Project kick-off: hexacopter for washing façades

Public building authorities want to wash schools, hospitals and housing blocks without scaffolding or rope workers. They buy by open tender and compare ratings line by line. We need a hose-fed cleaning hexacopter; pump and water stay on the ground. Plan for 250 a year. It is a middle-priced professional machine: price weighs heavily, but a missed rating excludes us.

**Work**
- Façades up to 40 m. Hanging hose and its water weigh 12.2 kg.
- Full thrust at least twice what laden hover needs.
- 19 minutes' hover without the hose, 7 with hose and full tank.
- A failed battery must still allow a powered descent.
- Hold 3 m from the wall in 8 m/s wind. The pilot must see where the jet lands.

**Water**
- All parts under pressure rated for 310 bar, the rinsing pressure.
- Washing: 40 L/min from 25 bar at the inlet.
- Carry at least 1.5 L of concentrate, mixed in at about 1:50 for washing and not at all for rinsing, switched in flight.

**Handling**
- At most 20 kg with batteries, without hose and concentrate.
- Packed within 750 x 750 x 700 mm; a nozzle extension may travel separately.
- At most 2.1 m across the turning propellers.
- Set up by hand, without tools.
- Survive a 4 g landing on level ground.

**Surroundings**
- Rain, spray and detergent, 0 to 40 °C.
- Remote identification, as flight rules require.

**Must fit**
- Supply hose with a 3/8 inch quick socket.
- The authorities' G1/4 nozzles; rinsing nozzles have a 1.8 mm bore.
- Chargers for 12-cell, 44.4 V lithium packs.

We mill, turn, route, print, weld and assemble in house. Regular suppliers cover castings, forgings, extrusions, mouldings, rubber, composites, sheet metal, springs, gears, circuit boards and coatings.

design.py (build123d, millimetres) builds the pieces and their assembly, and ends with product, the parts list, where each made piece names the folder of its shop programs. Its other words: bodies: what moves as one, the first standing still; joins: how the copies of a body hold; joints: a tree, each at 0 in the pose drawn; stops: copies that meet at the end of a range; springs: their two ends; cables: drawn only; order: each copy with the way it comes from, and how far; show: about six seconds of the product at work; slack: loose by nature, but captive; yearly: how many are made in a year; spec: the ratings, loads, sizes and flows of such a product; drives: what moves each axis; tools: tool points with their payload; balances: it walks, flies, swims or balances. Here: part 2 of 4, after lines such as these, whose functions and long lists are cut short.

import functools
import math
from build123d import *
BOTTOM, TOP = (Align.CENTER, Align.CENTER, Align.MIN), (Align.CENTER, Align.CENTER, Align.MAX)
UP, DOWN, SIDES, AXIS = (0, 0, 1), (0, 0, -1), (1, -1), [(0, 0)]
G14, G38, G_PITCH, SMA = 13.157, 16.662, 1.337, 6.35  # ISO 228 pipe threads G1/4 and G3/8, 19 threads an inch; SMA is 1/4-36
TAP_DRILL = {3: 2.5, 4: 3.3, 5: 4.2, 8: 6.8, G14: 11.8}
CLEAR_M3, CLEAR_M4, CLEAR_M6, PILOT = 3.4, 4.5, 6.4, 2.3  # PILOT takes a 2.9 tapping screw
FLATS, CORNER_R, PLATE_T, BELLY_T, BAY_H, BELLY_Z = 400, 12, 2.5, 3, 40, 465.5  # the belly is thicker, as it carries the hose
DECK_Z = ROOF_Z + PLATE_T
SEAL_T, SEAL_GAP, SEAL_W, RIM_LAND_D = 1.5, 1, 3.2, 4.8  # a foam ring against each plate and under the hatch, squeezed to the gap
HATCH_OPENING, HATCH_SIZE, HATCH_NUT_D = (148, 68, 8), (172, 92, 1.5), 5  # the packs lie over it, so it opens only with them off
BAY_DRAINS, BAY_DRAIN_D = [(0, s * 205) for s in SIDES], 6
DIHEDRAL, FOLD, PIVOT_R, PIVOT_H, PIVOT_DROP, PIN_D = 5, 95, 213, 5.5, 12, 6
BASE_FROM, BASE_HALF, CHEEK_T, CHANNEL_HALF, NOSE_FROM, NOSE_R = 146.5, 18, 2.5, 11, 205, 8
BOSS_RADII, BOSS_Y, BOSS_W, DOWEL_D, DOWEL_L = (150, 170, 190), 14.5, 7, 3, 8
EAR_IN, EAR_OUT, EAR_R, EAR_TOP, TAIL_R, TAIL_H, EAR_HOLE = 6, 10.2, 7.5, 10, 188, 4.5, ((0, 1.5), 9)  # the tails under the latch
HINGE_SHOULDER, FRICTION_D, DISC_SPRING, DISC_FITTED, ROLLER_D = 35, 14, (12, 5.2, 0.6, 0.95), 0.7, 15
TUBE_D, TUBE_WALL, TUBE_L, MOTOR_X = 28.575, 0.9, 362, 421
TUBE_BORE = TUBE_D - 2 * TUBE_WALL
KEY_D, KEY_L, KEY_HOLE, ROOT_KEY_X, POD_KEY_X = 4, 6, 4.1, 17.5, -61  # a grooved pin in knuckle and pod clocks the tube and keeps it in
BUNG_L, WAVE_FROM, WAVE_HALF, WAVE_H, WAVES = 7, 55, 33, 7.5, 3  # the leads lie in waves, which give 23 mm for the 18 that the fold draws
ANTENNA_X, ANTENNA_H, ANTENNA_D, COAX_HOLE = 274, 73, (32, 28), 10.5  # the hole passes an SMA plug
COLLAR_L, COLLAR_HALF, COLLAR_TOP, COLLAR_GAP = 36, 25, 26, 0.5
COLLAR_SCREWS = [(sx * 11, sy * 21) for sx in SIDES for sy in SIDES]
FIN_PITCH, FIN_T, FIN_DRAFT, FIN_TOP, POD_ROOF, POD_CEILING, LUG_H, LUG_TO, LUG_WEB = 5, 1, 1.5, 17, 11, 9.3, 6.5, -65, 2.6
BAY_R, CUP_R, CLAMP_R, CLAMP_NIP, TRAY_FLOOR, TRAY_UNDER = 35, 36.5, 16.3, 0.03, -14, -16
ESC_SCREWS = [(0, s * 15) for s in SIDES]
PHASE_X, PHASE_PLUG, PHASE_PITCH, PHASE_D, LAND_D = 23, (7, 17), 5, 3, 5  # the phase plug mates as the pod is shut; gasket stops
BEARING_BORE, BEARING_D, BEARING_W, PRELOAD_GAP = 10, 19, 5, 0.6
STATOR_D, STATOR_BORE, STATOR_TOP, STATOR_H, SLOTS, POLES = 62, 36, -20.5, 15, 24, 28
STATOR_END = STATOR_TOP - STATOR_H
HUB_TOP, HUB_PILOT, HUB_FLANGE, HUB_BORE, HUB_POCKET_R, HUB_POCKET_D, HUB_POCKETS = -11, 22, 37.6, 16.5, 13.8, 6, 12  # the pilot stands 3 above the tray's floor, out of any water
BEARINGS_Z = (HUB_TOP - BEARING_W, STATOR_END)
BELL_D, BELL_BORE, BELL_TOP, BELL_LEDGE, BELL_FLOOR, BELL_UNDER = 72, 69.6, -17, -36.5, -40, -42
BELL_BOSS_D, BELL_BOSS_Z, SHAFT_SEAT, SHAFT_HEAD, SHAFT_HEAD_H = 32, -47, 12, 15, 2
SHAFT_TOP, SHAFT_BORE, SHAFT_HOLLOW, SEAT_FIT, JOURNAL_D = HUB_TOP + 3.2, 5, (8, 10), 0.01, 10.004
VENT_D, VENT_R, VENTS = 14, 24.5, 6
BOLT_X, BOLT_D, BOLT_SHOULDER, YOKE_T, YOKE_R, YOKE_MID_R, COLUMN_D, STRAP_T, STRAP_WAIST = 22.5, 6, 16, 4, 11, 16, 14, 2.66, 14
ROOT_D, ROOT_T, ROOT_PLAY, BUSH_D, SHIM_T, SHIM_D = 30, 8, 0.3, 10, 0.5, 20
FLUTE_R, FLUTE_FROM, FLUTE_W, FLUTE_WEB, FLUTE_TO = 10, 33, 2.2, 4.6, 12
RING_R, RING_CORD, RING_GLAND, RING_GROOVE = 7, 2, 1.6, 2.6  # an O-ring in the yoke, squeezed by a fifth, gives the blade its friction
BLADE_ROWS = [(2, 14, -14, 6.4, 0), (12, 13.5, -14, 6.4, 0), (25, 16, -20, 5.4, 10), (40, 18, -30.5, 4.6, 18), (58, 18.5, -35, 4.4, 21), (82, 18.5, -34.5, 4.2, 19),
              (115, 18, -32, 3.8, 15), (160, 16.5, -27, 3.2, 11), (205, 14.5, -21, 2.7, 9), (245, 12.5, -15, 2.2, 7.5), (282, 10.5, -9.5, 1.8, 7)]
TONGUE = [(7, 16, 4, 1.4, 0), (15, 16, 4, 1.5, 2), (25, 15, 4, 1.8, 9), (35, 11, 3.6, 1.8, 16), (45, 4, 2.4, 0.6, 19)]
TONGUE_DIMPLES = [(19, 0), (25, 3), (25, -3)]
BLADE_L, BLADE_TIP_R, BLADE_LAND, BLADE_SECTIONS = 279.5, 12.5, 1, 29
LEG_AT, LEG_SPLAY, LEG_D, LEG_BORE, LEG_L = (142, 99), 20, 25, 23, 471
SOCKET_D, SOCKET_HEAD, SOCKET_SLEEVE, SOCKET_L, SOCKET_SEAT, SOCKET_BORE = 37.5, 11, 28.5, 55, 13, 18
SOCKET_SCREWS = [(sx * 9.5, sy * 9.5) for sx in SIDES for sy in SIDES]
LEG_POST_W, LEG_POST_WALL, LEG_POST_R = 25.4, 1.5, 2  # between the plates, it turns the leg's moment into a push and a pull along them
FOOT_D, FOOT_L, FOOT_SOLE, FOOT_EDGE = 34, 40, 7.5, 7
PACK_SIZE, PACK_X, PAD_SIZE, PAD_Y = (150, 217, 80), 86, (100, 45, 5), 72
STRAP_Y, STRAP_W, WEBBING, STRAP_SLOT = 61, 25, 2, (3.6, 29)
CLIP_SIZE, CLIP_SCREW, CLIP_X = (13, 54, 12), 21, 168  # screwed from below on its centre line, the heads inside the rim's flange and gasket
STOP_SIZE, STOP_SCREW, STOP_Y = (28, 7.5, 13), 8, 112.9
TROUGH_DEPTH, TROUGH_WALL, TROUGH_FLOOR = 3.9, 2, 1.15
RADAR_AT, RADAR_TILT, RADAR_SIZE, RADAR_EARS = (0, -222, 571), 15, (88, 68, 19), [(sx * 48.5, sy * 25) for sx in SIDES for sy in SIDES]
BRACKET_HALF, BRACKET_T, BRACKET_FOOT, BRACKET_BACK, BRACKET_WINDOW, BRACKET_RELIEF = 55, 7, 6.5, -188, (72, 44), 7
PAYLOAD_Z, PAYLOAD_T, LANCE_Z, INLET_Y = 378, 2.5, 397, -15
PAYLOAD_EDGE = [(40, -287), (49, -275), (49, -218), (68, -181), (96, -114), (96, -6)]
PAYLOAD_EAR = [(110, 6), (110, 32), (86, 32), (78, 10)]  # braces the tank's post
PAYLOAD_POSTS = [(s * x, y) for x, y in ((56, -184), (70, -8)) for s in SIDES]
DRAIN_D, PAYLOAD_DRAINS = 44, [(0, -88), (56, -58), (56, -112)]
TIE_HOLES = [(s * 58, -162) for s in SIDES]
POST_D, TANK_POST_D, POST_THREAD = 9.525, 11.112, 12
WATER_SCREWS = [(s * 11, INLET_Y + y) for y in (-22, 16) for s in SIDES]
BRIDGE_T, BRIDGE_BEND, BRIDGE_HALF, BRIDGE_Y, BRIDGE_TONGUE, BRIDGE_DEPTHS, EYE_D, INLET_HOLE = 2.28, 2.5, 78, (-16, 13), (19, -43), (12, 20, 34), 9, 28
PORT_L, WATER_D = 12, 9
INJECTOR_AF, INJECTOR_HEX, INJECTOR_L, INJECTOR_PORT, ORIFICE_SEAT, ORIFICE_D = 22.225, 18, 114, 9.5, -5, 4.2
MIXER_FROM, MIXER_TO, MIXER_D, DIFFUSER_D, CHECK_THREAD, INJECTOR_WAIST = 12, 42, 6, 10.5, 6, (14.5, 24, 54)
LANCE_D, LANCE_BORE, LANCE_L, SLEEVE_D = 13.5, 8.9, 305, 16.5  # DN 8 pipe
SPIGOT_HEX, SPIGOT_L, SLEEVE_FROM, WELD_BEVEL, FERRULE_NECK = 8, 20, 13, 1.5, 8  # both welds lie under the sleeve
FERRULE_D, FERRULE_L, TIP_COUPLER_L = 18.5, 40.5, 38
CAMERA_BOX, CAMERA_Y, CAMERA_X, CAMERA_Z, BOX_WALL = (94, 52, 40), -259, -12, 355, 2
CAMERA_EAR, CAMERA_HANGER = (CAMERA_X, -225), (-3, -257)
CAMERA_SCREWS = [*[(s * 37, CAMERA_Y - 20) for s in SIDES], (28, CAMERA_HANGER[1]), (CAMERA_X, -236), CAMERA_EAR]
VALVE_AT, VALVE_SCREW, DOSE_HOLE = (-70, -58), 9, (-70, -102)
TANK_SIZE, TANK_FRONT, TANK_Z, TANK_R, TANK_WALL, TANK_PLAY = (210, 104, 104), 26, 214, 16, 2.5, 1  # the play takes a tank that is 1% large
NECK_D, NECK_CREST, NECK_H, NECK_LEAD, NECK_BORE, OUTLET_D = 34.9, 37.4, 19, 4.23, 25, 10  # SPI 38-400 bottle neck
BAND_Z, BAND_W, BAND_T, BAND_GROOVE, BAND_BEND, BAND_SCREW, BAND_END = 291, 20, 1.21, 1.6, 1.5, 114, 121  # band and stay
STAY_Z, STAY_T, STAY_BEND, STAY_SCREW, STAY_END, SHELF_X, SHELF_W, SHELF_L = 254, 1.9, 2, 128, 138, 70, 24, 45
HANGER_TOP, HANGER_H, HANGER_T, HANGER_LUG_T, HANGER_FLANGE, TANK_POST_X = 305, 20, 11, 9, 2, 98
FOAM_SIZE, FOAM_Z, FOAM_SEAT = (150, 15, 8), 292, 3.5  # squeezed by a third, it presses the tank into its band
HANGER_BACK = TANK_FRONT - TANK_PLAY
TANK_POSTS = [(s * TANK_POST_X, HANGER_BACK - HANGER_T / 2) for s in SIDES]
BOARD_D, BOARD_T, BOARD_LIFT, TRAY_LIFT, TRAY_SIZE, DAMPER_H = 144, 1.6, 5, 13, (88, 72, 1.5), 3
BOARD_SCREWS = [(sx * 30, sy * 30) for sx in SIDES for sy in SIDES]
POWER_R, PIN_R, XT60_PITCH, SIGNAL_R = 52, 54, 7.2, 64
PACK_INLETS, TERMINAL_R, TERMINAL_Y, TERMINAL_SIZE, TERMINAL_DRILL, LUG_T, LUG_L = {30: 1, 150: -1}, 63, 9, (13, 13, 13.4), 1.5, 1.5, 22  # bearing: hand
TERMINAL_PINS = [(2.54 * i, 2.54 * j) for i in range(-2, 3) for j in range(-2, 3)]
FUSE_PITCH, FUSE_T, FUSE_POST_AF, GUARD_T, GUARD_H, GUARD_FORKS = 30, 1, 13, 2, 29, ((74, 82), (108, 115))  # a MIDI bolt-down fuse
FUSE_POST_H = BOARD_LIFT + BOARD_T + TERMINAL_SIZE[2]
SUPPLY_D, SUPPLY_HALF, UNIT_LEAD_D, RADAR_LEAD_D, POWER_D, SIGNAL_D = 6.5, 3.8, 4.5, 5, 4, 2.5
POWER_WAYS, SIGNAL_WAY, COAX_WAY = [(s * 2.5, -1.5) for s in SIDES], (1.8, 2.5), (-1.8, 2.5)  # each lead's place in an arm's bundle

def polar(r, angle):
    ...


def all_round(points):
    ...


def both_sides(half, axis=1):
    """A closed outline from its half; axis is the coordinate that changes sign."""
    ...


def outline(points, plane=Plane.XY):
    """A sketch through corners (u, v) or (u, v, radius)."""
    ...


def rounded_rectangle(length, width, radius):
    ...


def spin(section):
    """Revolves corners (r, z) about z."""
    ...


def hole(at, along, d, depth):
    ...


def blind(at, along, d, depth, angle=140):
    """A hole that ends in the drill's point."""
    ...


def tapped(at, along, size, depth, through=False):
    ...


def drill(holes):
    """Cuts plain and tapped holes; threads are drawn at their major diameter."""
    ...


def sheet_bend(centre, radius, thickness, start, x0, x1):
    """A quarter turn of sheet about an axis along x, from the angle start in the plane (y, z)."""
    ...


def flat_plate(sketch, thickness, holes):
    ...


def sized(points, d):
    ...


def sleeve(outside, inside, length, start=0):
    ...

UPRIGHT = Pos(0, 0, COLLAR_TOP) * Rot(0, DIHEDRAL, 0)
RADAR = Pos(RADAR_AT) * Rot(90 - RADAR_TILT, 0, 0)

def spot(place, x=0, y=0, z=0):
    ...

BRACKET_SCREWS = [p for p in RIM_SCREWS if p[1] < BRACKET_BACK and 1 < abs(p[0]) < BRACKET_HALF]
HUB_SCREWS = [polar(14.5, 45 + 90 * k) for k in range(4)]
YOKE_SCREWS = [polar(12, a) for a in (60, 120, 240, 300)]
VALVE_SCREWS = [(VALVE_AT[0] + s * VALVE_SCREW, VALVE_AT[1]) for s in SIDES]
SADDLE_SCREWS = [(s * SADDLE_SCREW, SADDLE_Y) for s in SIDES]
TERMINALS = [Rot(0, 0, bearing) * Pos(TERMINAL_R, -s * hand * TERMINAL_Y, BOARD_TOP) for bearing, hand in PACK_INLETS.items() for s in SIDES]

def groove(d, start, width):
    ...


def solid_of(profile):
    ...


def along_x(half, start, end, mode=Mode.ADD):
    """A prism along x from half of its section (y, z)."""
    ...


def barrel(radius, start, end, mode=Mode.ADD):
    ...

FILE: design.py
# ---------------------------------------------------------------- motor and propeller

HUB_PROFILE = [(STATOR_BORE / 2 - 0.5, STATOR_END), (STATOR_BORE / 2 - 0.02, STATOR_END + 0.5), (STATOR_BORE / 2 - 0.02, STATOR_TOP), (HUB_FLANGE / 2, STATOR_TOP),
               (HUB_FLANGE / 2, TRAY_UNDER), (HUB_PILOT / 2 - 0.03, TRAY_UNDER), (HUB_PILOT / 2 - 0.03, HUB_TOP - 0.4), (HUB_PILOT / 2 - 0.4, HUB_TOP)]
# The lower bearing is pressed in and takes the thrust; the upper outer ring floats on a wave washer
FLOAT_R, SEAT_R, PRELOAD_Z = (BEARING_D + SEAT_FIT) / 2, (BEARING_D - SEAT_FIT) / 2, BEARINGS_Z[0] - PRELOAD_GAP
HUB_INSIDE = [(FLOAT_R + 0.3, HUB_TOP), (FLOAT_R, HUB_TOP - 0.3), (FLOAT_R, PRELOAD_Z), (HUB_BORE / 2, PRELOAD_Z),
              (HUB_BORE / 2, STATOR_END + BEARING_W), (SEAT_R, STATOR_END + BEARING_W), (SEAT_R, STATOR_END + 0.3), (SEAT_R + 0.3, STATOR_END)]
HUB_HOLES = ([tapped((x, y, TRAY_UNDER), DOWN, 3, 7) for x, y in HUB_SCREWS]
             + [blind((*polar(HUB_POCKET_R, 360 / HUB_POCKETS * k), STATOR_END), UP, HUB_POCKET_D, 7.5 if k % 3 else STATOR_H + 1, 118) for k in range(HUB_POCKETS)])


def make_stator_hub():
    with BuildPart() as hub:
        spin(HUB_PROFILE + HUB_INSIDE)
        drill(HUB_HOLES)
    return hub.part


# Between the inner rings: the upper bearing is pressed on to it, and no press goes through the balls
SPACER_D, SPACER_BORE, SPACER_L = 12.7, 10.1, BEARINGS_Z[0] - STATOR_END - BEARING_W


def make_bearing_spacer():
    return sleeve(SPACER_D, SPACER_BORE, SPACER_L)


BELL_PROFILE = [(BELL_BOSS_D / 2 - 0.5, BELL_BOSS_Z), (BELL_BOSS_D / 2, BELL_BOSS_Z + 0.5), (BELL_BOSS_D / 2, BELL_UNDER), (BELL_D / 2 - 1.5, BELL_UNDER), (BELL_D / 2, BELL_UNDER + 1.5), (BELL_D / 2, BELL_TOP)]
BELL_INSIDE = [(BELL_BORE / 2 + 0.4, BELL_TOP), (BELL_BORE / 2, BELL_TOP - 0.4), (BELL_BORE / 2, BELL_LEDGE), (BELL_BORE / 2 - 1.3, BELL_LEDGE), (BELL_BORE / 2 - 1.3, BELL_FLOOR),
               (SHAFT_SEAT / 2, BELL_FLOOR), (SHAFT_SEAT / 2, BELL_BOSS_Z)]
BELL_HOLES = ([tapped((x, y, BELL_BOSS_Z), UP, 3, BELL_FLOOR - BELL_BOSS_Z, through=True) for x, y in YOKE_SCREWS]
              + [hole((*polar(VENT_R, 30 + 360 / VENTS * k), BELL_UNDER), UP, VENT_D, BELL_FLOOR - BELL_UNDER) for k in range(VENTS)])


def make_bell():
    with BuildPart() as bell:
        spin(BELL_PROFILE + BELL_INSIDE)
        drill(BELL_HOLES)
    return bell.part


# The head pilots the yoke, and lies captive between yoke and bell
SHAFT_PROFILE = [(SHAFT_HEAD / 2 - 0.4, BELL_BOSS_Z - SHAFT_HEAD_H), (SHAFT_HEAD / 2 - 0.03, BELL_BOSS_Z - SHAFT_HEAD_H + 0.4), (SHAFT_HEAD / 2 - 0.03, BELL_BOSS_Z), (SHAFT_SEAT / 2 + 0.02, BELL_BOSS_Z),
                 (SHAFT_SEAT / 2 + 0.02, STATOR_END - 0.8), (SHAFT_SEAT / 2 - 0.2, STATOR_END), (JOURNAL_D / 2, STATOR_END), (JOURNAL_D / 2, SHAFT_TOP - 0.5), (JOURNAL_D / 2 - 0.5, SHAFT_TOP)]
SHAFT_RELIEF = (9.6, STATOR_END, 0.9)
SHAFT_GROOVE = (8, HUB_TOP + SHIM_T, 1.05)  # takes a DIN 6799 clip of size 8, on which the rotor hangs at rest


def make_motor_shaft():
    with BuildPart() as shaft:
        spin(solid_of(SHAFT_PROFILE))
        groove(*SHAFT_GROOVE)
        groove(*SHAFT_RELIEF)
        drill([hole((0, 0, SHAFT_TOP), DOWN, SHAFT_BORE, SHAFT_TOP - SHAFT_PROFILE[0][1]), blind((0, 0, SHAFT_PROFILE[0][1]), UP, *SHAFT_HOLLOW)])
    return shaft.part


def yoke_outline():
    with BuildSketch() as plan:
        SlotCenterToCenter(2 * BOLT_X, 2 * YOKE_R)
        Circle(YOKE_MID_R)
        fillet([v for v in plan.vertices() if abs(v.X) < YOKE_MID_R and abs(v.Y) > 1], 8)
    return plan.sketch


COLUMN_H = ROOT_T + ROOT_PLAY + 2 * SHIM_T
BOLT_HOLES = sized([(s * BOLT_X, 0) for s in SIDES], BOLT_D)
RING_DEPTH, COLUMN_THREAD = RING_GLAND - ROOT_PLAY, tapped((0, 0, -COLUMN_H), UP, 4, 6.5)


def make_yoke():
    with BuildPart() as yoke:
        add(flat_plate(yoke_outline(), YOKE_T, BOLT_HOLES + sized(YOKE_SCREWS, CLEAR_M3)))
        Cylinder(COLUMN_D / 2, COLUMN_H, align=TOP)
        with BuildSketch():
            with Locations([at for at, _ in BOLT_HOLES]):
                Circle(RING_R + RING_GROOVE / 2)
                Circle(RING_R - RING_GROOVE / 2, mode=Mode.SUBTRACT)
        extrude(amount=RING_DEPTH, mode=Mode.SUBTRACT)
        drill([hole((0, 0, YOKE_T), DOWN, SHAFT_HEAD, SHAFT_HEAD_H), COLUMN_THREAD])
    return yoke.part


def strap_outline():
    with BuildSketch() as plan:
        Rectangle(2 * BOLT_X, STRAP_WAIST)
        with Locations([at for at, _ in BOLT_HOLES]):
            Circle(YOKE_R)
        fillet([v for v in plan.vertices() if abs(v.X) < BOLT_X], 6)
    return plan.sketch


def make_hub_strap():
    return flat_plate(strap_outline(), STRAP_T, BOLT_HOLES + sized(AXIS, CLEAR_M4))


def blade_stations():
    """The blade's rows at even steps, on smooth curves that never overshoot them."""
    rates = [[(v - u) / (b[0] - a[0]) for u, v in zip(a, b)] for a, b in zip(BLADE_ROWS, BLADE_ROWS[1:])]
    slopes = [rates[0], *([2 * p * q / (p + q) if p * q > 0 else 0 for p, q in zip(a, b)] for a, b in zip(rates, rates[1:])), rates[-1]]
    first, last, rows = BLADE_ROWS[0][0], BLADE_ROWS[-1][0], []
    for x in (first + (last - first) * i / (BLADE_SECTIONS - 1) for i in range(BLADE_SECTIONS)):
        k = max(i for i, row in enumerate(BLADE_ROWS[:-1]) if row[0] <= x)
        h = BLADE_ROWS[k + 1][0] - BLADE_ROWS[k][0]
        t = (x - BLADE_ROWS[k][0]) / h
        rows.append(tuple((1 + 2 * t) * (1 - t) ** 2 * a + t * (1 - t) ** 2 * h * p + t * t * (3 - 2 * t) * b + t * t * (t - 1) * h * q
                          for a, b, p, q in zip(BLADE_ROWS[k], BLADE_ROWS[k + 1], slopes[k], slopes[k + 1])))
    return rows


def blade_line(row, f):
    """The mean line at the share f of the chord, from the leading edge."""
    x, lead, trail, _, angle = row
    y = lead + (trail - lead) * f
    camber = 0.035 * (lead - trail) * min(angle / 7, 1) * (4 * f * (1 - f) - 0.8)
    return Vector(x, y, y * math.tan(math.radians(angle)) + camber)


def blade_section(row):
    shares = (0, 0.04, 0.12, 0.3, 0.5, 0.7, 0.87, 1)
    depth = (0, 0.42, 0.76, 1, 0.9, 0.63, 0.3, 0)
    faces = [[blade_line(row, f) + Vector(0, 0, s * (BLADE_LAND + (row[3] - BLADE_LAND) * t) / 2) for f, t in zip(shares, depth)] for s in SIDES]
    curves = [Edge.make_spline(points, parameters=[f ** 0.8 for f in shares]) for points in faces]
    return Face(Wire([curves[0], Edge.make_line(faces[0][-1], faces[1][-1]), curves[1], Edge.make_line(faces[1][0], faces[0][0])]))


@functools.cache
def root_flutes():
    """The steel that forms the flutes in the root's upper face."""
    def flute(middle, half=False):
        floor, top, r = FLUTE_WEB / 2, ROOT_T / 2 + 0.5, FLUTE_W / 2
        wall = [(middle + r - 0.1, floor, r - 0.3), (middle + r + 0.05, top)]
        return [*wall, *([(middle, top), (middle, floor)] if half else [(2 * middle - u, *rest) for u, *rest in reversed(wall)])]

    start, side = polar(FLUTE_R, FLUTE_FROM)
    lanes = (-side, 0, side)
    with BuildPart() as steel:
        revolve(outline(flute(FLUTE_R), Plane.XZ.rotated((0, 0, FLUTE_FROM))), Axis.Z, 360 - 2 * FLUTE_FROM)
        for y in lanes:
            extrude(outline(flute(y), Plane.YZ.offset(start)), FLUTE_TO - start, dir=(1, 0, 0))
        with Locations([(x, y) for x in (start, FLUTE_TO) for y in lanes]):
            add(revolve(outline(flute(0, half=True), Plane.XZ), Axis.Z, mode=Mode.PRIVATE))
    return steel.part


@functools.cache
def make_blade_ccw():
    with BuildPart() as blade:
        loft([blade_section(row) for row in blade_stations()])
        with BuildSketch():  # rounds the tip
            with Locations((BLADE_L - BLADE_TIP_R, 0)):
                Rectangle(30, 40, align=(Align.MIN, Align.CENTER))
                Circle(BLADE_TIP_R, mode=Mode.SUBTRACT)
        extrude(amount=10, both=True, mode=Mode.SUBTRACT)
        for x, width, thick, lift, angle in TONGUE:
            with BuildSketch(Plane.YZ.offset(x)):
                with Locations((0, lift)):
                    Ellipse(width / 2, thick / 2, rotation=angle)
        loft()
        spin(solid_of([(ROOT_D / 2 - 0.1, -ROOT_T / 2), (ROOT_D / 2, 0), (ROOT_D / 2 - 0.1, ROOT_T / 2)]))  # the eye
        with Locations([(x, y, 2 + y / 6) for x, y in TONGUE_DIMPLES]):
            Cone(1.4, 1.6, 4, align=BOTTOM, mode=Mode.SUBTRACT)
        add([root_flutes(), Rot(180, 0, 0) * root_flutes()], mode=Mode.SUBTRACT)
        drill([hole((0, 0, ROOT_T / 2), DOWN, BUSH_D - 0.08, ROOT_T)])
    return blade.part


def make_blade_cw():
    with BuildPart() as blade:
        add(make_blade_ccw())
        mirror(about=Plane.XZ, mode=Mode.REPLACE)
    return blade.part


# ---------------------------------------------------------------- legs and antenna collars

SOCKET_RISE = SOCKET_D / 2 * math.tan(math.radians(LEG_SPLAY)) + 0.5
SOCKET_PROFILE = [(SOCKET_SLEEVE / 2 - 0.6, -SOCKET_L), (SOCKET_SLEEVE / 2, -SOCKET_L + 0.6), (SOCKET_SLEEVE / 2, -SOCKET_HEAD - 4), (SOCKET_D / 2, -SOCKET_HEAD), (SOCKET_D / 2, SOCKET_RISE)]
SOCKET_INSIDE = [(SOCKET_BORE / 2, SOCKET_RISE), (SOCKET_BORE / 2, -SOCKET_SEAT), (LEG_D / 2 + 0.05, -SOCKET_SEAT), (LEG_D / 2 + 0.05, -SOCKET_L + 0.6), (LEG_D / 2 + 0.65, -SOCKET_L)]
SOCKET_FACE = Plane(Rot(0, LEG_SPLAY, 0))
SOCKET_HOLES = [tapped(SOCKET_FACE.from_local_coords(at), -SOCKET_FACE.z_dir, 3, 6) for at in SOCKET_SCREWS]


def make_leg_socket():
    with BuildPart() as socket:
        spin(SOCKET_PROFILE + SOCKET_INSIDE)
        split(bisect_by=SOCKET_FACE, keep=Keep.BOTTOM)
        drill(SOCKET_HOLES)
    return socket.part


def make_leg_post():
    with BuildPart() as post:
        with BuildSketch():
            RectangleRounded(LEG_POST_W, LEG_POST_W, LEG_POST_R)
            offset(amount=-LEG_POST_WALL, mode=Mode.SUBTRACT)
        extrude(amount=BAY_H)
    return post.part


def make_leg_tube():
    return sleeve(LEG_D, LEG_BORE, LEG_L)


FOOT_RIM = FOOT_L - FOOT_SOLE


def foot_skin():
    with BuildPart() as foot:
        spin([(0, -FOOT_SOLE), (FOOT_D / 2 - 0.6, -FOOT_SOLE, FOOT_EDGE), (FOOT_D / 2, FOOT_RIM), (0, FOOT_RIM)])
    return foot.part


def make_foot():
    with BuildPart() as foot:
        add(foot_skin())
        revolve(outline([(0, 0), (LEG_D / 2 - 0.2, 0), (LEG_D / 2 - 0.2, FOOT_RIM - 1.5), (LEG_D / 2 + 1, FOOT_RIM), (0, FOOT_RIM)], Plane.XZ), Axis.Z, mode=Mode.SUBTRACT)
    return foot.part


COLLAR_LUG, ANTENNA_SEAT, ANTENNA_STUD, ANTENNA_SCREWS = 7, 5, 7, [(s * 11, 0) for s in SIDES]


def make_antenna_collar():
    with BuildPart() as collar:
        along_x([(COLLAR_HALF, COLLAR_GAP), (COLLAR_HALF, 11), (18, 14), (16.5, COLLAR_TOP + 3)], -COLLAR_L / 2, COLLAR_L / 2)
        top = Plane(UPRIGHT)
        split(bisect_by=top, keep=Keep.BOTTOM)
        barrel(TUBE_D / 2, -COLLAR_L, COLLAR_L, Mode.SUBTRACT)
        drill([hole(top.origin, -top.z_dir, COAX_HOLE + 0.5, COLLAR_TOP), *(hole((x, y, COLLAR_GAP), UP, PILOT, 10) for x, y in COLLAR_SCREWS)])
        drill([hole(top.from_local_coords((x, y, z)), -top.z_dir, d, COLLAR_TOP) for x, y in ANTENNA_SCREWS for z, d in ((0, CLEAR_M3), (-ANTENNA_SEAT, 6.6))])
    return collar.part


def make_collar_cap():
    with BuildPart() as cap:
        along_x([(COLLAR_HALF, -COLLAR_GAP), (COLLAR_HALF, -COLLAR_LUG, 1.5)], -COLLAR_L / 2, COLLAR_L / 2)
        barrel(TUBE_D / 2 + 3.5, -COLLAR_L / 2, COLLAR_L / 2)
        split(bisect_by=Plane.XY.offset(-COLLAR_GAP), keep=Keep.BOTTOM)
        barrel(TUBE_D / 2, -COLLAR_L, COLLAR_L, Mode.SUBTRACT)
        drill([hole((x, y, 0), DOWN, CLEAR_M3, COLLAR_LUG) for x, y in COLLAR_SCREWS])
    return cap.part


# ---------------------------------------------------------------- deck

def make_pack_clip():
    """A side stop for the pack, notched for the strap."""
    with BuildPart() as clip:
        Box(*CLIP_SIZE, align=BOTTOM)
        with Locations((-CLIP_SIZE[0] / 2, 0, 0)):
            Box(8, STRAP_SLOT[1] + 2, 2 * CLIP_SIZE[2], mode=Mode.SUBTRACT)
        chamfer(clip.edges().group_by(Axis.Z)[-1], 0.8)
        drill([hole((0, s * CLIP_SCREW, 0), UP, PILOT, 9) for s in SIDES])
    return clip.part

def make_pack_stop():
    with BuildPart() as stop:
        Box(*STOP_SIZE, align=BOTTOM)
        fillet(stop.edges().filter_by(Axis.Z), 1.5)
        chamfer(stop.edges().group_by(Axis.Z)[-1], 0.8)
        drill([hole((s * STOP_SCREW, 0, 0), UP, PILOT, 9) for s in SIDES])
    return stop.part


def make_pack_pad():
    with BuildPart() as pad:
        extrude(rounded_rectangle(*PAD_SIZE[:2], 5), PAD_SIZE[2], dir=UP)
    return pad.part


def make_strap_trough():
    """Shuts a strap's two slots off from the bay, and turns its end up into the second."""
    length, width = PACK_SIZE[0] + WEBBING + STRAP_SLOT[0], STRAP_SLOT[1]
    with BuildPart() as trough:
        Box(length + 2 * TROUGH_WALL, width + 2 * TROUGH_WALL, TROUGH_DEPTH + TROUGH_FLOOR, align=TOP)
        fillet(trough.edges().filter_by(Axis.Z), TROUGH_WALL)
        extrude(outline(both_sides([(length / 2, 0), (length / 2, -TROUGH_DEPTH, 3)], 0), Plane.XZ), width / 2, both=True, mode=Mode.SUBTRACT)
    return trough.part


def make_radar_bracket():
    """A leaning back between two cheeks, on a foot that shares two screws with the rim."""
    lean = Plane(Pos(0, 0, -DECK_Z) * RADAR)
    high, toe = RADAR_SIZE[1] / 2 - 2, -234
    with BuildPart() as bracket:
        back = both_sides([(BRACKET_HALF, high, 4), (BRACKET_HALF, 14, 3), (BRACKET_HALF - 7, 6, 3), (BRACKET_HALF - 7, -6, 3), (BRACKET_HALF, -14, 3), (BRACKET_HALF, -high - 8)], 0)
        extrude(outline(back, lean), BRACKET_T, dir=-lean.z_dir)
        ends = [(p.Y, p.Z) for p in (lean.from_local_coords((0, v, w)) for v, w in ((-high - 8, 0), (-15, -1), (-15, -BRACKET_T - 4)))]
        for x in (-BRACKET_HALF, BRACKET_HALF - 7.5):
            cheek = [(BRACKET_BACK, 0), (toe + 22, 0), *ends, (BRACKET_BACK - 20, 23), (BRACKET_BACK, 20)]
            extrude(outline(cheek, Plane.YZ.offset(x)), 7.5, dir=(1, 0, 0))
        foot = [(BRACKET_BACK, 0), (toe + 22, 0), ends[0], (ends[0][0] + BRACKET_T, ends[0][1] + 2), (toe + 22, BRACKET_FOOT), (BRACKET_BACK, BRACKET_FOOT)]
        extrude(outline(foot, Plane.YZ), BRACKET_HALF, both=True)
        extrude(lean * rounded_rectangle(*BRACKET_WINDOW, 15), BRACKET_T, dir=-lean.z_dir, mode=Mode.SUBTRACT)
        drill([hole((x, y, z), UP, d, depth) for x, y in BRACKET_SCREWS for z, d, depth in ((0, CLEAR_M3, BRACKET_FOOT), (BRACKET_FOOT, BRACKET_RELIEF, 25))])  # room for head and driver
        drill([hole(lean.from_local_coords(p), -lean.z_dir, PILOT, BRACKET_T) for p in RADAR_EARS])
    return bracket.part


# ---------------------------------------------------------------- spray module

WATER_HOLES = sized(PAYLOAD_POSTS[2:] + WATER_SCREWS, CLEAR_M4) + [((0, INLET_Y), INLET_HOLE)]
PAYLOAD_HOLES = (WATER_HOLES + sized(PAYLOAD_POSTS[:2], CLEAR_M4) + sized([*CAMERA_SCREWS, CAMERA_HANGER, *VALVE_SCREWS, *SADDLE_SCREWS], CLEAR_M3) + [(DOSE_HOLE, 12)]
                 + sized(PAYLOAD_DRAINS, DRAIN_D) + sized(TIE_HOLES, 12) + sized(TANK_POSTS, TANK_POST_D + 0.3))


def payload_outline():
    return outline(both_sides([(x, y, 8) for x, y in PAYLOAD_EDGE + PAYLOAD_EAR], 0))


def make_payload_plate():
    return flat_plate(payload_outline(), PAYLOAD_T, PAYLOAD_HOLES)


def post_profile(d, length):
    return [(d / 2 - 0.4, 0), (d / 2, 0.4), (d / 2, length - 0.4), (d / 2 - 0.4, length)]


def post_threads(length):
    return [tapped((0, 0, 0), UP, 4, POST_THREAD), tapped((0, 0, length), DOWN, 4, POST_THREAD)]


def post(d, length):
    with BuildPart() as part:
        spin(solid_of(post_profile(d, length)))
        drill(post_threads(length))
    return part.part


POST_L, TANK_POST_L = BELLY_Z - PAYLOAD_Z, BELLY_Z - HANGER_TOP


def make_payload_post():
    return post(POST_D, POST_L)


def make_tank_post():
    return post(TANK_POST_D, TANK_POST_L)


def bridge_plan():
    """The flat top of the hose bridge, up to its bend."""
    front, back = BRIDGE_Y[0], BRIDGE_Y[1] - BRIDGE_T - BRIDGE_BEND
    return [(BRIDGE_TONGUE[0], BRIDGE_TONGUE[1], 4), (BRIDGE_TONGUE[0] + 4, front, 8), (BRIDGE_HALF, front, 4), (BRIDGE_HALF, back)]


def bridge_flange():
    """Its flange, by depth under the plate, with the lobe round the eye."""
    end, middle, lobe = BRIDGE_DEPTHS
    return [(BRIDGE_HALF, BRIDGE_T + BRIDGE_BEND), (BRIDGE_HALF, end, 3), (EYE_D + 5, middle, 6), (EYE_D, lobe, 8)]


EYE_DEPTH = BRIDGE_DEPTHS[2] - EYE_D - 1


def make_hose_bridge():
    """An angle under the plate from post to post. It carries the valve, and the hose's tether is shackled to its eye."""
    back, reach = BRIDGE_Y[1], BRIDGE_T + BRIDGE_BEND
    with BuildPart() as bridge:
        add(Pos(0, 0, -BRIDGE_T) * flat_plate(outline(both_sides(bridge_plan(), 0)), BRIDGE_T, WATER_HOLES))
        extrude(outline(both_sides([(x, -depth, *r) for x, depth, *r in bridge_flange()], 0), Plane.XZ.offset(-back)), BRIDGE_T, dir=(0, -1, 0))
        sheet_bend((back - reach, -reach), BRIDGE_BEND, BRIDGE_T, 0, -BRIDGE_HALF, BRIDGE_HALF)
        drill([hole((0, back, -EYE_DEPTH), (0, -1, 0), EYE_D, BRIDGE_T)])
    return bridge.part


def pipe_end(size, end, inward):
    """The chamfered tip of a pipe thread, from the tip inward."""
    return [(size / 2 - 1, end), (size / 2, end + inward)]


RELIEF_W, AXIS_H = 2.15, LANCE_Z - PAYLOAD_Z
INJECTOR_TAIL = [*pipe_end(G38, -PORT_L, 1), (G38 / 2, 0), (INJECTOR_AF / 2 - 0.2, 0), (13, 1.2)]
INJECTOR_NECK = [*pipe_end(G38, INJECTOR_L, -1), (G38 / 2, INJECTOR_HEX), (INJECTOR_AF / 2 - 0.2, INJECTOR_HEX), (13, INJECTOR_HEX - 1.2)]
INJECTOR_RELIEF = (14.6, -RELIEF_W, RELIEF_W)
TAIL_END = (0, 0, -PORT_L)
INJECTOR_BORES = [hole(TAIL_END, UP, 10, PORT_L + ORIFICE_SEAT), {**tapped(TAIL_END, UP, 8, PORT_L + 6.5), **blind(TAIL_END, UP, TAP_DRILL[8], PORT_L + MIXER_FROM)},
                  hole(TAIL_END, UP, MIXER_D, PORT_L + MIXER_TO), blind((0, 0, INJECTOR_L), DOWN, DIFFUSER_D, INJECTOR_L - MIXER_TO)]
# The injector is first tightened in its own water valve; the port then goes in the flat that faces the dosing valve, level or up to 60 degrees above
DOSE_PORT = [tapped((0, -INJECTOR_AF / 2, INJECTOR_PORT), (0, 1, 0), 5, 9, through=True)]


def make_injector():
    """A jet pump. The orifice's jet lifts more in the mixing tube than a washing tip holds back, so that
    concentrate is drawn in; behind a rinsing tip it lifts too little, and the check valve stays shut."""
    with BuildPart() as injector:
        spin(solid_of(INJECTOR_TAIL + INJECTOR_NECK[::-1]))
        hexagon_prism(INJECTOR_AF, -PORT_L, INJECTOR_L, Mode.INTERSECT)
        groove(*INJECTOR_RELIEF)
        groove(*INJECTOR_WAIST)
        drill(INJECTOR_BORES + DOSE_PORT)
    return injector.part


def make_saddle():
    with BuildPart() as saddle:
        extrude(outline(both_sides([(20, 0), (20, 12, 2), (13, 15, 2), (13, AXIS_H + 13, 12)], 0), Plane.XZ), 7, both=True)
        drill([hole((0, -7, AXIS_H), (0, 1, 0), G38 + 0.3, 14), *(hole((x, 0, 0), UP, PILOT, 11.5) for x, _ in SADDLE_SCREWS)])
    return saddle.part


# Spigot, pipe and ferrule are welded into one, which the spigot's hexagon turns or holds
LANCE_TO = LANCE_L - FERRULE_NECK
SPIGOT_NECK = [(LANCE_D / 2 - WELD_BEVEL, SPIGOT_L), (LANCE_D / 2, SPIGOT_L - WELD_BEVEL), (LANCE_D / 2, SLEEVE_FROM), (INJECTOR_AF / 2 - 2, SPIGOT_HEX),
               (INJECTOR_AF / 2 - 0.2, SPIGOT_HEX), (13, SPIGOT_HEX - 1.2)]
LANCE_ROOT, LANCE_END = ([(LANCE_D / 2 - WELD_BEVEL, z), (LANCE_D / 2, z + s * WELD_BEVEL)] for z, s in ((SPIGOT_L, 1), (LANCE_TO, -1)))


def make_lance_spigot():
    """Takes the lance's bending in a larger thread than the pipe has room for, and seals with its shoulder."""
    with BuildPart() as spigot:
        spin([(LANCE_BORE / 2, -PORT_L), *INJECTOR_TAIL, *SPIGOT_NECK[::-1], (LANCE_BORE / 2, SPIGOT_L)])
        hexagon_prism(INJECTOR_AF, -PORT_L, SPIGOT_L, Mode.INTERSECT)
        groove(*INJECTOR_RELIEF)
    return spigot.part


def make_lance():
    with BuildPart() as lance:
        spin([(LANCE_BORE / 2, SPIGOT_L), *LANCE_ROOT, *LANCE_END[::-1], (LANCE_BORE / 2, LANCE_TO)])
    return lance.part


FERRULE_PROFILE = [(LANCE_D / 2 - WELD_BEVEL, -FERRULE_NECK), (LANCE_D / 2, WELD_BEVEL - FERRULE_NECK), (LANCE_D / 2, 0), *post_profile(FERRULE_D, FERRULE_L)]
FERRULE_THREAD = {**tapped((0, 0, FERRULE_L), DOWN, G14, 13), **blind((0, 0, FERRULE_L), DOWN, TAP_DRILL[G14], FERRULE_L - 5)}


def make_ferrule():
    with BuildPart() as ferrule:
        spin(solid_of(FERRULE_PROFILE))
        drill([FERRULE_THREAD, hole((0, 0, -FERRULE_NECK), UP, LANCE_BORE, FERRULE_L)])
    return ferrule.part


CAMERA_FRONT = CAMERA_Y - CAMERA_BOX[1] / 2
CAMERA_FLOOR = PAYLOAD_Z - PAYLOAD_T - CAMERA_BOX[2]
CAMERA_FIXINGS = [(CAMERA_X + s * 9, CAMERA_Y - 8) for s in SIDES]
CAMERA_LEAD_Y = CAMERA_Y + 9


def make_camera_housing():
    length, depth, high = CAMERA_BOX
    with BuildPart() as housing:
        with BuildSketch():
            with Locations((0, CAMERA_Y)):
                RectangleRounded(length, depth, 9)
            with Locations((CAMERA_EAR[0], CAMERA_EAR[1] - 5)):
                SlotCenterToCenter(10, 8, rotation=90)
        extrude(amount=high)
        chamfer(housing.edges().group_by(Axis.Z)[0], 1.2)
        with BuildSketch(Plane.XY.offset(BOX_WALL)):
            with Locations((0, CAMERA_Y)):
                RectangleRounded(length - 2 * BOX_WALL, depth - 2 * BOX_WALL, 9 - BOX_WALL)
            with Locations(CAMERA_SCREWS):
                Circle(6, mode=Mode.SUBTRACT)
        extrude(amount=high, mode=Mode.SUBTRACT)
        lens = CAMERA_Z - CAMERA_FLOOR
        with BuildSketch(Plane.XZ.offset(-CAMERA_FRONT)):  # the lens drops in from above
            with Locations((CAMERA_X, lens + high / 2)):
                SlotCenterToCenter(high, 24.6, rotation=90)
        extrude(amount=BOX_WALL + 0.5, both=True, mode=Mode.SUBTRACT)
        drill([hole((x, y, high), DOWN, PILOT, 11) for x, y in CAMERA_SCREWS] + [hole((x, y, 0), UP, CLEAR_M3, BOX_WALL) for x, y in CAMERA_FIXINGS])
        with BuildSketch(Plane.YZ.offset(-length / 2)):  # and so does the lead, with its plug left on
            with Locations((CAMERA_LEAD_Y, lens - 6 + high / 2)):
                SlotCenterToCenter(high, UNIT_LEAD_D + 1, rotation=90)
        extrude(amount=BOX_WALL + 0.5, both=True, mode=Mode.SUBTRACT)
    return housing.part


def neck_turn(z, play=0):
    """One turn of the neck's thread, from z."""
    r, tip, foot, crest = NECK_D / 2, NECK_CREST / 2 + play, 1.35 + play, 0.45 + play
    section = outline([(r - 0.2, z - foot), (tip, z - crest), (tip, z + crest), (r - 0.2, z + foot)], Plane.XZ)
    return Solid.sweep(section.face(), Edge.make_helix(NECK_LEAD, NECK_LEAD, r, (0, 0, z)), is_frenet=True)


NECK_TOP, NECK_START, NECK_PLAY, CAP_DEPTH = TANK_SIZE[2] + NECK_H, -6.8, 0.35, 9.5  # the thread starts 1.3 under the lip


def tank_body(inset=0):
    length, depth, high = (v - 2 * inset for v in TANK_SIZE)
    with BuildPart() as waist:
        with Locations((0, 0, BAND_Z - TANK_Z)):
            Box(2 * length, 2 * depth, BAND_W + 2 * TANK_PLAY + 2 * inset)
        extrude(rounded_rectangle(length - 2 * BAND_GROOVE, depth - 2 * BAND_GROOVE, TANK_R - BAND_GROOVE - inset), high, dir=UP, mode=Mode.SUBTRACT)
        if inset:
            fillet([e for f in waist.faces().filter_by(Plane.XY) for e in f.inner_wires()[0].edges()], inset)
    with BuildPart() as tank:
        with Locations((0, 0, inset)):
            Box(length, depth, high, align=BOTTOM)
        fillet(tank.edges(), TANK_R - inset)
        add(waist.part, mode=Mode.SUBTRACT)
        with Locations((0, 0, high)):
            Cylinder(NECK_D / 2 - inset, NECK_H + inset, align=BOTTOM)
        fillet(tank.edges().filter_by(GeomType.CIRCLE).group_by(Axis.Z)[-2], 3 + inset)
        if not inset:
            add(neck_turn(NECK_TOP + NECK_START))
    return tank.part


TANK_HOLES = [hole((0, 0, NECK_TOP), DOWN, NECK_BORE, TANK_WALL + 1), hole((0, 0, 0), UP, OUTLET_D, TANK_WALL + 1)]


def make_tank():
    with BuildPart() as tank:
        add(tank_body())
        add(tank_body(TANK_WALL), mode=Mode.SUBTRACT)
        drill(TANK_HOLES)
    return tank.part


BAND_HALF, BAND_DEPTH, BAND_R = TANK_SIZE[0] / 2 - BAND_GROOVE + TANK_PLAY, TANK_SIZE[1] - BAND_GROOVE + TANK_PLAY, TANK_R - BAND_GROOVE


def make_tank_band():
    with BuildPart() as band:
        inner = [(BAND_END, 0), (BAND_HALF, 0, BAND_BEND + BAND_T), (BAND_HALF, BAND_DEPTH, BAND_R)]
        outer = [(BAND_END, BAND_T), (BAND_HALF + BAND_T, BAND_T, BAND_BEND), (BAND_HALF + BAND_T, BAND_DEPTH + BAND_T, BAND_R + BAND_T)]
        extrude(outline(both_sides(inner, 0) + both_sides(outer, 0)[::-1]), BAND_W / 2, both=True)
        drill([hole((s * BAND_SCREW, 0, 0), (0, 1, 0), CLEAR_M4, BAND_T) for s in SIDES])
    return band.part


SHELF_DROP = STAY_Z - TANK_Z
STAY_HOLES = sized([(s * STAY_SCREW, 0) for s in SIDES], CLEAR_M4)


def stay_outline(tab, plane=Plane.XY):
    """The strip, with two tabs that hang down so far from its middle."""
    half, inner, outer = BAND_W / 2, SHELF_X - SHELF_W / 2, SHELF_X + SHELF_W / 2
    return outline(both_sides([(STAY_END, half, 2), (STAY_END, -half, 2), (outer, -half, 6), (outer, -tab), (inner, -tab), (inner, -half, 6)], 0), plane)


def make_tank_stay():
    """The tank stands on its two shelves; y = 0 is the face toward the tank."""
    with BuildPart() as stay:
        extrude(stay_outline(SHELF_DROP - STAY_BEND, Plane.XZ), STAY_T, dir=(0, -1, 0))
        for s in SIDES:
            sheet_bend((STAY_BEND, STAY_BEND - SHELF_DROP), STAY_BEND, STAY_T, 180, s * SHELF_X - SHELF_W / 2, s * SHELF_X + SHELF_W / 2)
            with Locations((s * SHELF_X, STAY_BEND, -SHELF_DROP)):
                Box(SHELF_W, SHELF_L - STAY_BEND, STAY_T, align=(Align.CENTER, Align.MIN, Align.MAX))
        drill([hole((x, 0, 0), (0, -1, 0), d, STAY_T) for (x, _), d in STAY_HOLES])
    return stay.part


HANGER_FRONT = HANGER_BACK - HANGER_T
STAY_BACK = HANGER_FRONT + HANGER_LUG_T + STAY_T
TANK_BOLTS = [(s * x, y, z) for x, y, z in ((STAY_SCREW, STAY_BACK, STAY_Z), (BAND_SCREW, HANGER_BACK + BAND_T, BAND_Z)) for s in SIDES]  # where the nuts bear


def make_tank_hanger():
    """A channel between the posts, with a seat for each foot of the band and a lug at each end for the stay."""
    low, eye = HANGER_TOP - HANGER_H, 9
    face = Plane.XZ.offset(-HANGER_FRONT)
    with BuildPart() as hanger:
        extrude(outline(both_sides([(STAY_END + 1, HANGER_TOP, 2), (STAY_END + 1, low)], 0), face), HANGER_T, dir=(0, 1, 0))
        for s in SIDES:
            lug = [(s * (STAY_END + 1), low), (s * (STAY_SCREW + eye), STAY_Z - eye, 7), (s * (STAY_SCREW - eye + 1), STAY_Z - eye, 7), (s * (BAND_SCREW - 7), low)]
            extrude(outline(lug, face), HANGER_LUG_T, dir=(0, 1, 0))
        with Locations((0, HANGER_FRONT + FOAM_SEAT, HANGER_TOP - HANGER_H / 2)):
            Box(2 * (TANK_POST_X - eye), HANGER_T, HANGER_H - 2 * HANGER_FLANGE, align=(Align.CENTER, Align.MIN, Align.CENTER), mode=Mode.SUBTRACT)
        drill([hole((x, y, HANGER_TOP), DOWN, CLEAR_M4, HANGER_H) for x, y in TANK_POSTS])
        drill([hole((x, HANGER_FRONT, z), (0, 1, 0), CLEAR_M4, HANGER_T) for x, _, z in TANK_BOLTS])
    return hanger.part


# ---------------------------------------------------------------- electrics

def make_power_board():
    with BuildSketch() as disc:
        Circle(BOARD_D / 2)
    arm_pins = all_round([(PIN_R, s * XT60_PITCH / 2) for s in SIDES])
    pack_pins = [spot(t, x, y)[:2] for t in TERMINALS for x, y in TERMINAL_PINS]
    return flat_plate(disc.sketch, BOARD_T, sized(BOARD_SCREWS, 3.2) + sized(arm_pins, 2.7) + sized(pack_pins, TERMINAL_DRILL))


def make_terminal_guard():
    """A wall between a pack's poles, and a fork for each lug, so that neither can turn. It serves either hand."""
    start, edge, end, side = TERMINAL_R - TERMINAL_SIZE[0] / 2, GUARD_FORKS[0][0], GUARD_FORKS[1][1], TERMINAL_Y + 6.5
    over_board = BOARD_LIFT + BOARD_T + 0.4
    with BuildPart() as guard:
        extrude(outline([(start, over_board + 0.5), (edge, over_board), (edge, 0), (end, 0), (end, GUARD_H), (start, GUARD_H)], Plane.XZ), GUARD_T / 2, both=True)
        for x0, x1 in GUARD_FORKS:
            along_x([(side + GUARD_T, 0), (side + GUARD_T, GUARD_H), (side, GUARD_H), (side, GUARD_T)], x0, x1)
    return guard.part


CONTROLLER_HOLES = sized(BOARD_SCREWS, CLEAR_M3)


def make_controller_tray():
    return flat_plate(rounded_rectangle(*TRAY_SIZE[:2], 6), TRAY_SIZE[2], CONTROLLER_HOLES)


# ---------------------------------------------------------------- bought parts

def hexagon_prism(across, z0, z1, mode=Mode.ADD):
    extrude(outline([polar(across / math.sqrt(3), 60 * k) for k in range(6)], Plane.XY.offset(z0)), z1 - z0, dir=UP, mode=mode)


@functools.cache
def make_screw(name):
    """ISO 7380 button head, ISO 4762 cap head or pan-head tapping screw, by its name."""
    kind, size = name.split()
    d, length = map(float, size.lstrip("M").split("x"))
    with BuildPart() as screw:
        if kind == "TAPPING":
            spin([(0, -length), (0.3, -length), (d / 2, 0.8 * d - length), (d / 2, 0), (2.75, 0), (2.75, 1.4), (1.8, 2.4), (0, 2.4)])
            with Locations((0, 0, 2.4)):
                Box(3, 0.7, 2.4, mode=Mode.SUBTRACT)
                Box(0.7, 3, 2.4, mode=Mode.SUBTRACT)
        else:
            shank = [(0, -length), (0.38 * d, -length), (d / 2, 0.12 * d - length), (d / 2, 0)]
            head, high = ({3: 2.85, 4: 3.8, 6: 5.25}[d], 0.55 * d) if kind == "ISO7380" else ({3: 2.75, 4: 3.5}[d], d)
            crown = [(head, 0.15 * high), (0.8 * head, 0.62 * high), (0.45 * head, high)] if kind == "ISO7380" else [(head, 0.9 * high), (0.9 * head, high)]
            spin([*shank, (head, 0), *crown, (0, high)])
            hexagon_prism(0.64 * d, 0.35 * high, high, Mode.SUBTRACT)
    return screw.part


def make_locknut(d):
    across, body, high = {3: (5.5, 2.4, 4), 4: (7, 3.2, 5), 5: (8, 4.7, 6.2)}[d]
    with BuildPart() as nut:
        hexagon_prism(across, 0, body)
        Cylinder(0.47 * across, high, align=BOTTOM)
        drill([hole((0, 0, 0), UP, d, high)])
    return nut.part


def make_thin_nut(d, across):
    with BuildPart() as nut:
        hexagon_prism(across, 0, 2)
        drill([hole((0, 0, 0), UP, d, 2)])
    return nut.part


def make_shaft_clip():
    d, outside, thick = SHAFT_GROOVE[0], 16, 1
    with BuildPart() as clip:
        add(sleeve(outside, d, thick))
        extrude(outline(both_sides([(0, 0.42 * d), (0.55 * outside, 0.27 * outside)])), thick, dir=UP, mode=Mode.SUBTRACT)
    return clip.part


SHOULDER_THREAD = 9.5


def make_shoulder_screw(length):
    """ISO 7379, 6 across; its M5 end leads it into the bores."""
    tip = -length - SHOULDER_THREAD
    with BuildPart() as bolt:
        spin([(0, tip), (2, tip), (2.5, tip + 0.5), (2.5, -length), (BOLT_D / 2 - 0.015, -length), (BOLT_D / 2 - 0.015, 0), (5, 0), (5, 4), (4.5, 4.5), (0, 4.5)])
        hexagon_prism(3, 2, 4.5, Mode.SUBTRACT)
    return bolt.part


def make_friction_washer():
    """Its chamfer leads the fork into the channel."""
    thick = CHANNEL_HALF - EAR_OUT
    with BuildPart() as washer:
        spin([(PIN_D / 2 + 0.1, 0), (FRICTION_D / 2, 0), (FRICTION_D / 2, 0.3), (FRICTION_D / 2 - 0.8, thick), (PIN_D / 2 + 0.1, thick)])
    return washer.part


def make_disc_spring():
    outside, inside, thick, free = DISC_SPRING
    with BuildPart() as spring:
        spin([(inside / 2, free - thick), (outside / 2, 0), (outside / 2, thick), (inside / 2, free)])
    return spring.part


def make_wave_washer():
    """0.2 thick and 0.9 high when free, about its middle plane."""
    crests = [(x, 0.35 * (-1) ** k) for k, x in enumerate(range(-10, 11, 5))]
    with BuildPart() as washer:
        extrude(outline([(x, z + 0.1) for x, z in crests] + [(x, z - 0.1) for x, z in crests[::-1]], Plane.XZ), 10, both=True)
        add(sleeve(BEARING_D - 0.3, HUB_BORE - 0.7, 2, -1), mode=Mode.INTERSECT)
    return washer.part


def make_key_pin():
    with BuildPart() as pin:
        spin(solid_of([(KEY_D / 2 - 0.4, -KEY_L), (KEY_D / 2 + 0.02, 1 - KEY_L), (KEY_D / 2 + 0.02, 0), (3.5, 0), (2.8, 1), (1.2, 1.6)]))
    return pin.part


def make_dowel():
    with BuildPart() as dowel:
        spin(solid_of([(DOWEL_D / 2 - 0.3, 0), (DOWEL_D / 2, 0.3), (DOWEL_D / 2, DOWEL_L - 0.3), (DOWEL_D / 2 - 0.3, DOWEL_L)]))
    return dowel.part


def make_rivet_nut():
    """Closed end; its flange sets the gasket's squeeze."""
    with BuildPart() as nut:
        spin(solid_of([(HATCH_NUT_D / 2 - 0.4, -8), (HATCH_NUT_D / 2, -7.5), (HATCH_NUT_D / 2, 0), (3.6, 0), (3.6, SEAL_GAP)]))
        drill([hole((0, 0, SEAL_GAP), DOWN, 3, 7)])
    return nut.part


def make_drain():
    """A duckbill: water runs out, and spray can't get in."""
    waist = BAY_DRAIN_D / 2 + 0.15
    with BuildPart() as drain:
        spin(solid_of([(1.5, -BELLY_T - 8), (waist + 0.5, -BELLY_T - 1), (waist + 0.5, -BELLY_T), (waist, -BELLY_T), (waist, 0), (waist + 1.5, 0), (waist + 1.2, 0.5)]))
        drill([blind((0, 0, 0.5), DOWN, 3.5, BELLY_T + 2, 40)])
    return drain.part


def make_friction_ring():
    with BuildPart() as ring:
        Torus(RING_R, RING_CORD / 2)
    return ring.part


def make_spacer(length):
    with BuildPart() as spacer:
        hexagon_prism(5.5, 0, length)
        drill([hole((0, 0, 0), UP, 3, length)])
    return spacer.part


def make_grommet(d, panel, ways):
    """A split bush, tight in its hole, with a flange above the panel and a lip below. ways: the place and size of each opening."""
    waist = d / 2 + 0.15
    with BuildPart() as grommet:
        spin(solid_of([(d / 2 - 0.3, -panel - 1.2), (d / 2 + 0.7, -panel - 0.3), (d / 2 + 0.7, -panel), (waist, -panel), (waist, 0), (d / 2 + 1.5, 0), (d / 2 + 1.5, 1.5)]))
        drill([hole((x, y, 1.5), DOWN, size, panel + 3) for (x, y), size in ways])
    return grommet.part


def bundle(*ways):
    """The openings for an arm's leads, with x up."""
    return sized([(z, y) for y, z in POWER_WAYS], POWER_D) + sized([(z, y) for y, z in ways], SIGNAL_D)


def make_tube_bung():
    """A split cup that shuts the pod off from the tube, and holds the leads' far end."""
    rim = TUBE_BORE / 2 + 0.15
    with BuildPart() as bung:
        spin([(0, 0), (rim, 0), (rim, BUNG_L - 1), (rim - 0.7, BUNG_L), (rim - 1.6, BUNG_L), (rim - 1.6, 2), (0, 2)])
        drill([hole((x, y, 0), UP, d, 2) for (x, y), d in bundle(SIGNAL_WAY)])
    return bung.part


PHASE_MATE_Z, PHASE_FOOT_Z = -6, TRAY_UNDER + 0.5


def phase_nose(play, z):
    """Keyed by one cut corner."""
    x, y = (v / 2 - 1.3 + play for v in PHASE_PLUG)
    return outline([(PHASE_X + u, v) for u, v in ((x, y - 1.5), (x - 1.5, y), (-x, y), (-x, -y), (x, -y))], Plane.XY.offset(z))


def make_phase_plug():
    with BuildPart() as plug:
        extrude(Pos(PHASE_X, 0, PHASE_FOOT_Z) * rounded_rectangle(*PHASE_PLUG, 2), PHASE_MATE_Z - 0.2 - PHASE_FOOT_Z, dir=UP)
        extrude(phase_nose(0, PHASE_MATE_Z - 0.2), 6, dir=UP)
        chamfer(plug.edges().group_by(Axis.Z)[-1], 0.7)
    return plug.part


def make_bulkhead(d, across, thread_l, tail_d, tail_l):
    """A sealed panel socket: its thread stands up from the flange's face."""
    with BuildPart() as socket:
        spin(solid_of([(tail_d / 2 - 1, -tail_l), (tail_d / 2, 3 - tail_l), (tail_d / 2, 0), (d / 2, 0), (d / 2, thread_l - 0.4), (d / 2 - 0.4, thread_l)]))
        hexagon_prism(across, -2, 0)
    return socket.part


SMA_L, SMA_IN = 11, 5.5

def make_whip(length, lean):
    """It hangs from its coupling nut, and leans toward -x at its knuckle."""
    with BuildPart() as whip:
        spin(solid_of([(4, -16), (4.7, -14), (4.7, -0.5), (4.2, 0)]))
        with Locations(Pos(0, 0, -13) * Rot(0, lean, 0)):
            Cone(2.2, 3.4, length - 13, align=TOP)
        drill([hole((0, 0, 0), DOWN, SMA, SMA_IN)])
    return whip.part


COAX_PLUG_L = 15


def make_coax_plug():
    with BuildPart() as plug:
        hexagon_prism(8, -8, 0)
        Cylinder(2.2, COAX_PLUG_L, align=TOP)
        drill([hole((0, 0, 0), DOWN, SMA, SMA_IN)])
    return plug.part


def make_main_fuse():
    with BuildPart() as fuse:
        add(flat_plate(Pos(FUSE_PITCH / 2, 0) * rounded_rectangle(FUSE_PITCH + 11, 12, 3), FUSE_T, sized([(0, 0), (FUSE_PITCH, 0)], CLEAR_M6)))
        with Locations((FUSE_PITCH / 2, 0, FUSE_T / 2)):
            Box(15, 12, 8)
    return fuse.part


def make_fuse_post():
    with BuildPart() as post:
        hexagon_prism(FUSE_POST_AF, 0, FUSE_POST_H)
        drill([hole((0, 0, 0), UP, 6, 7), hole((0, 0, FUSE_POST_H), DOWN, 6, 7)])
    return post.part


def make_terminal():
    with BuildPart() as terminal:
        Box(*TERMINAL_SIZE, align=BOTTOM)
        drill([hole((0, 0, TERMINAL_SIZE[2]), DOWN, 6, 9)])
    return terminal.part


def make_lug():
    with BuildPart() as lug:
        Cylinder(6, LUG_T, align=BOTTOM)
        Box(10, 7, LUG_T, align=(Align.MIN, Align.CENTER, Align.MIN))
        with Locations(Plane((9, 0, 3.8), z_dir=(1, 0, 0))):
            Cylinder(3.7, LUG_L - 9, align=BOTTOM)
        drill([hole((0, 0, 0), UP, CLEAR_M6, LUG_T)])
    return lug.part


def make_stator():
    with BuildPart() as stator:
        add(sleeve(STATOR_BORE + 6, STATOR_BORE, STATOR_H, STATOR_END))
        with Locations((0, 0, STATOR_END + STATOR_H / 2)):
            with PolarLocations(STATOR_D / 2 - 5.6, SLOTS):
                Box(11, 2.4, STATOR_H)
            with PolarLocations(STATOR_D / 2 - 5.8, SLOTS):
                Box(7.4, 5, STATOR_H + 5.4)  # coils
    return stator.part


def make_magnet_ring():
    with BuildPart() as ring:
        add(sleeve(BELL_BORE - 0.05, BELL_BORE - 3, STATOR_H + 2, BELL_LEDGE))
        with Locations((0, 0, STATOR_END + STATOR_H / 2)):
            with PolarLocations(STATOR_D / 2 + 1.5, POLES):
                Box(2.2, 5.6, STATOR_H)
    return ring.part


ESC_BOARD_Z, ESC_BACK = 1.4, -24


def make_esc():
    with BuildPart() as esc:
        with Locations((0, 0, POD_CEILING)):
            Box(42, 38, POD_CEILING - 3, align=TOP)  # heat spreader over the transistors
        with Locations((1.25, 0, ESC_BOARD_Z)):
            Box(2 * (1.25 - ESC_BACK), 24, 1.6, align=BOTTOM)
        with Locations([Plane((-20, s * 6, ESC_BOARD_Z - 4.3), z_dir=(1, 0, 0)) for s in SIDES]):
            Cylinder(4.5, 24, align=BOTTOM)  # capacitors
        with Locations((ESC_BACK, 0, 0)):
            Box(4, 13, 9, align=(Align.MIN, Align.CENTER, Align.CENTER))  # terminal block
        extrude(Pos(PHASE_X, 0, PHASE_MATE_Z) * rounded_rectangle(*PHASE_PLUG, 2), ESC_BOARD_Z - PHASE_MATE_Z, dir=UP)  # phase socket
        extrude(phase_nose(0.25, PHASE_MATE_Z), 6.3, dir=UP, mode=Mode.SUBTRACT)
        drill([hole((x, y, POD_CEILING), DOWN, 3, 5) for x, y in ESC_SCREWS])
    return esc.part


def make_lamp():
    with BuildPart() as lamp:
        Box(6, 20, 3.2, align=BOTTOM)
        with Locations([(0, y, 3.2) for y in (-6.5, 0, 6.5)]):
            Box(4.5, 4.5, 1.6, align=BOTTOM)
    return lamp.part


def make_antenna():
    with BuildPart() as antenna:
        spin([(0, -ANTENNA_STUD), (SMA / 2, -ANTENNA_STUD), (SMA / 2, 0), (ANTENNA_D[0] / 2, 0), (ANTENNA_D[1] / 2, ANTENNA_H, 2), (0, ANTENNA_H)])
        drill([hole((x, y, 0), UP, 3, 7) for x, y in ANTENNA_SCREWS] + [hole((0, 0, ANTENNA_H), DOWN, 4, 0.6)])
    return antenna.part


PACK_LEAD = Plane((PACK_SIZE[0] / 2, 96, -19), z_dir=(0.87, -0.5, 0))
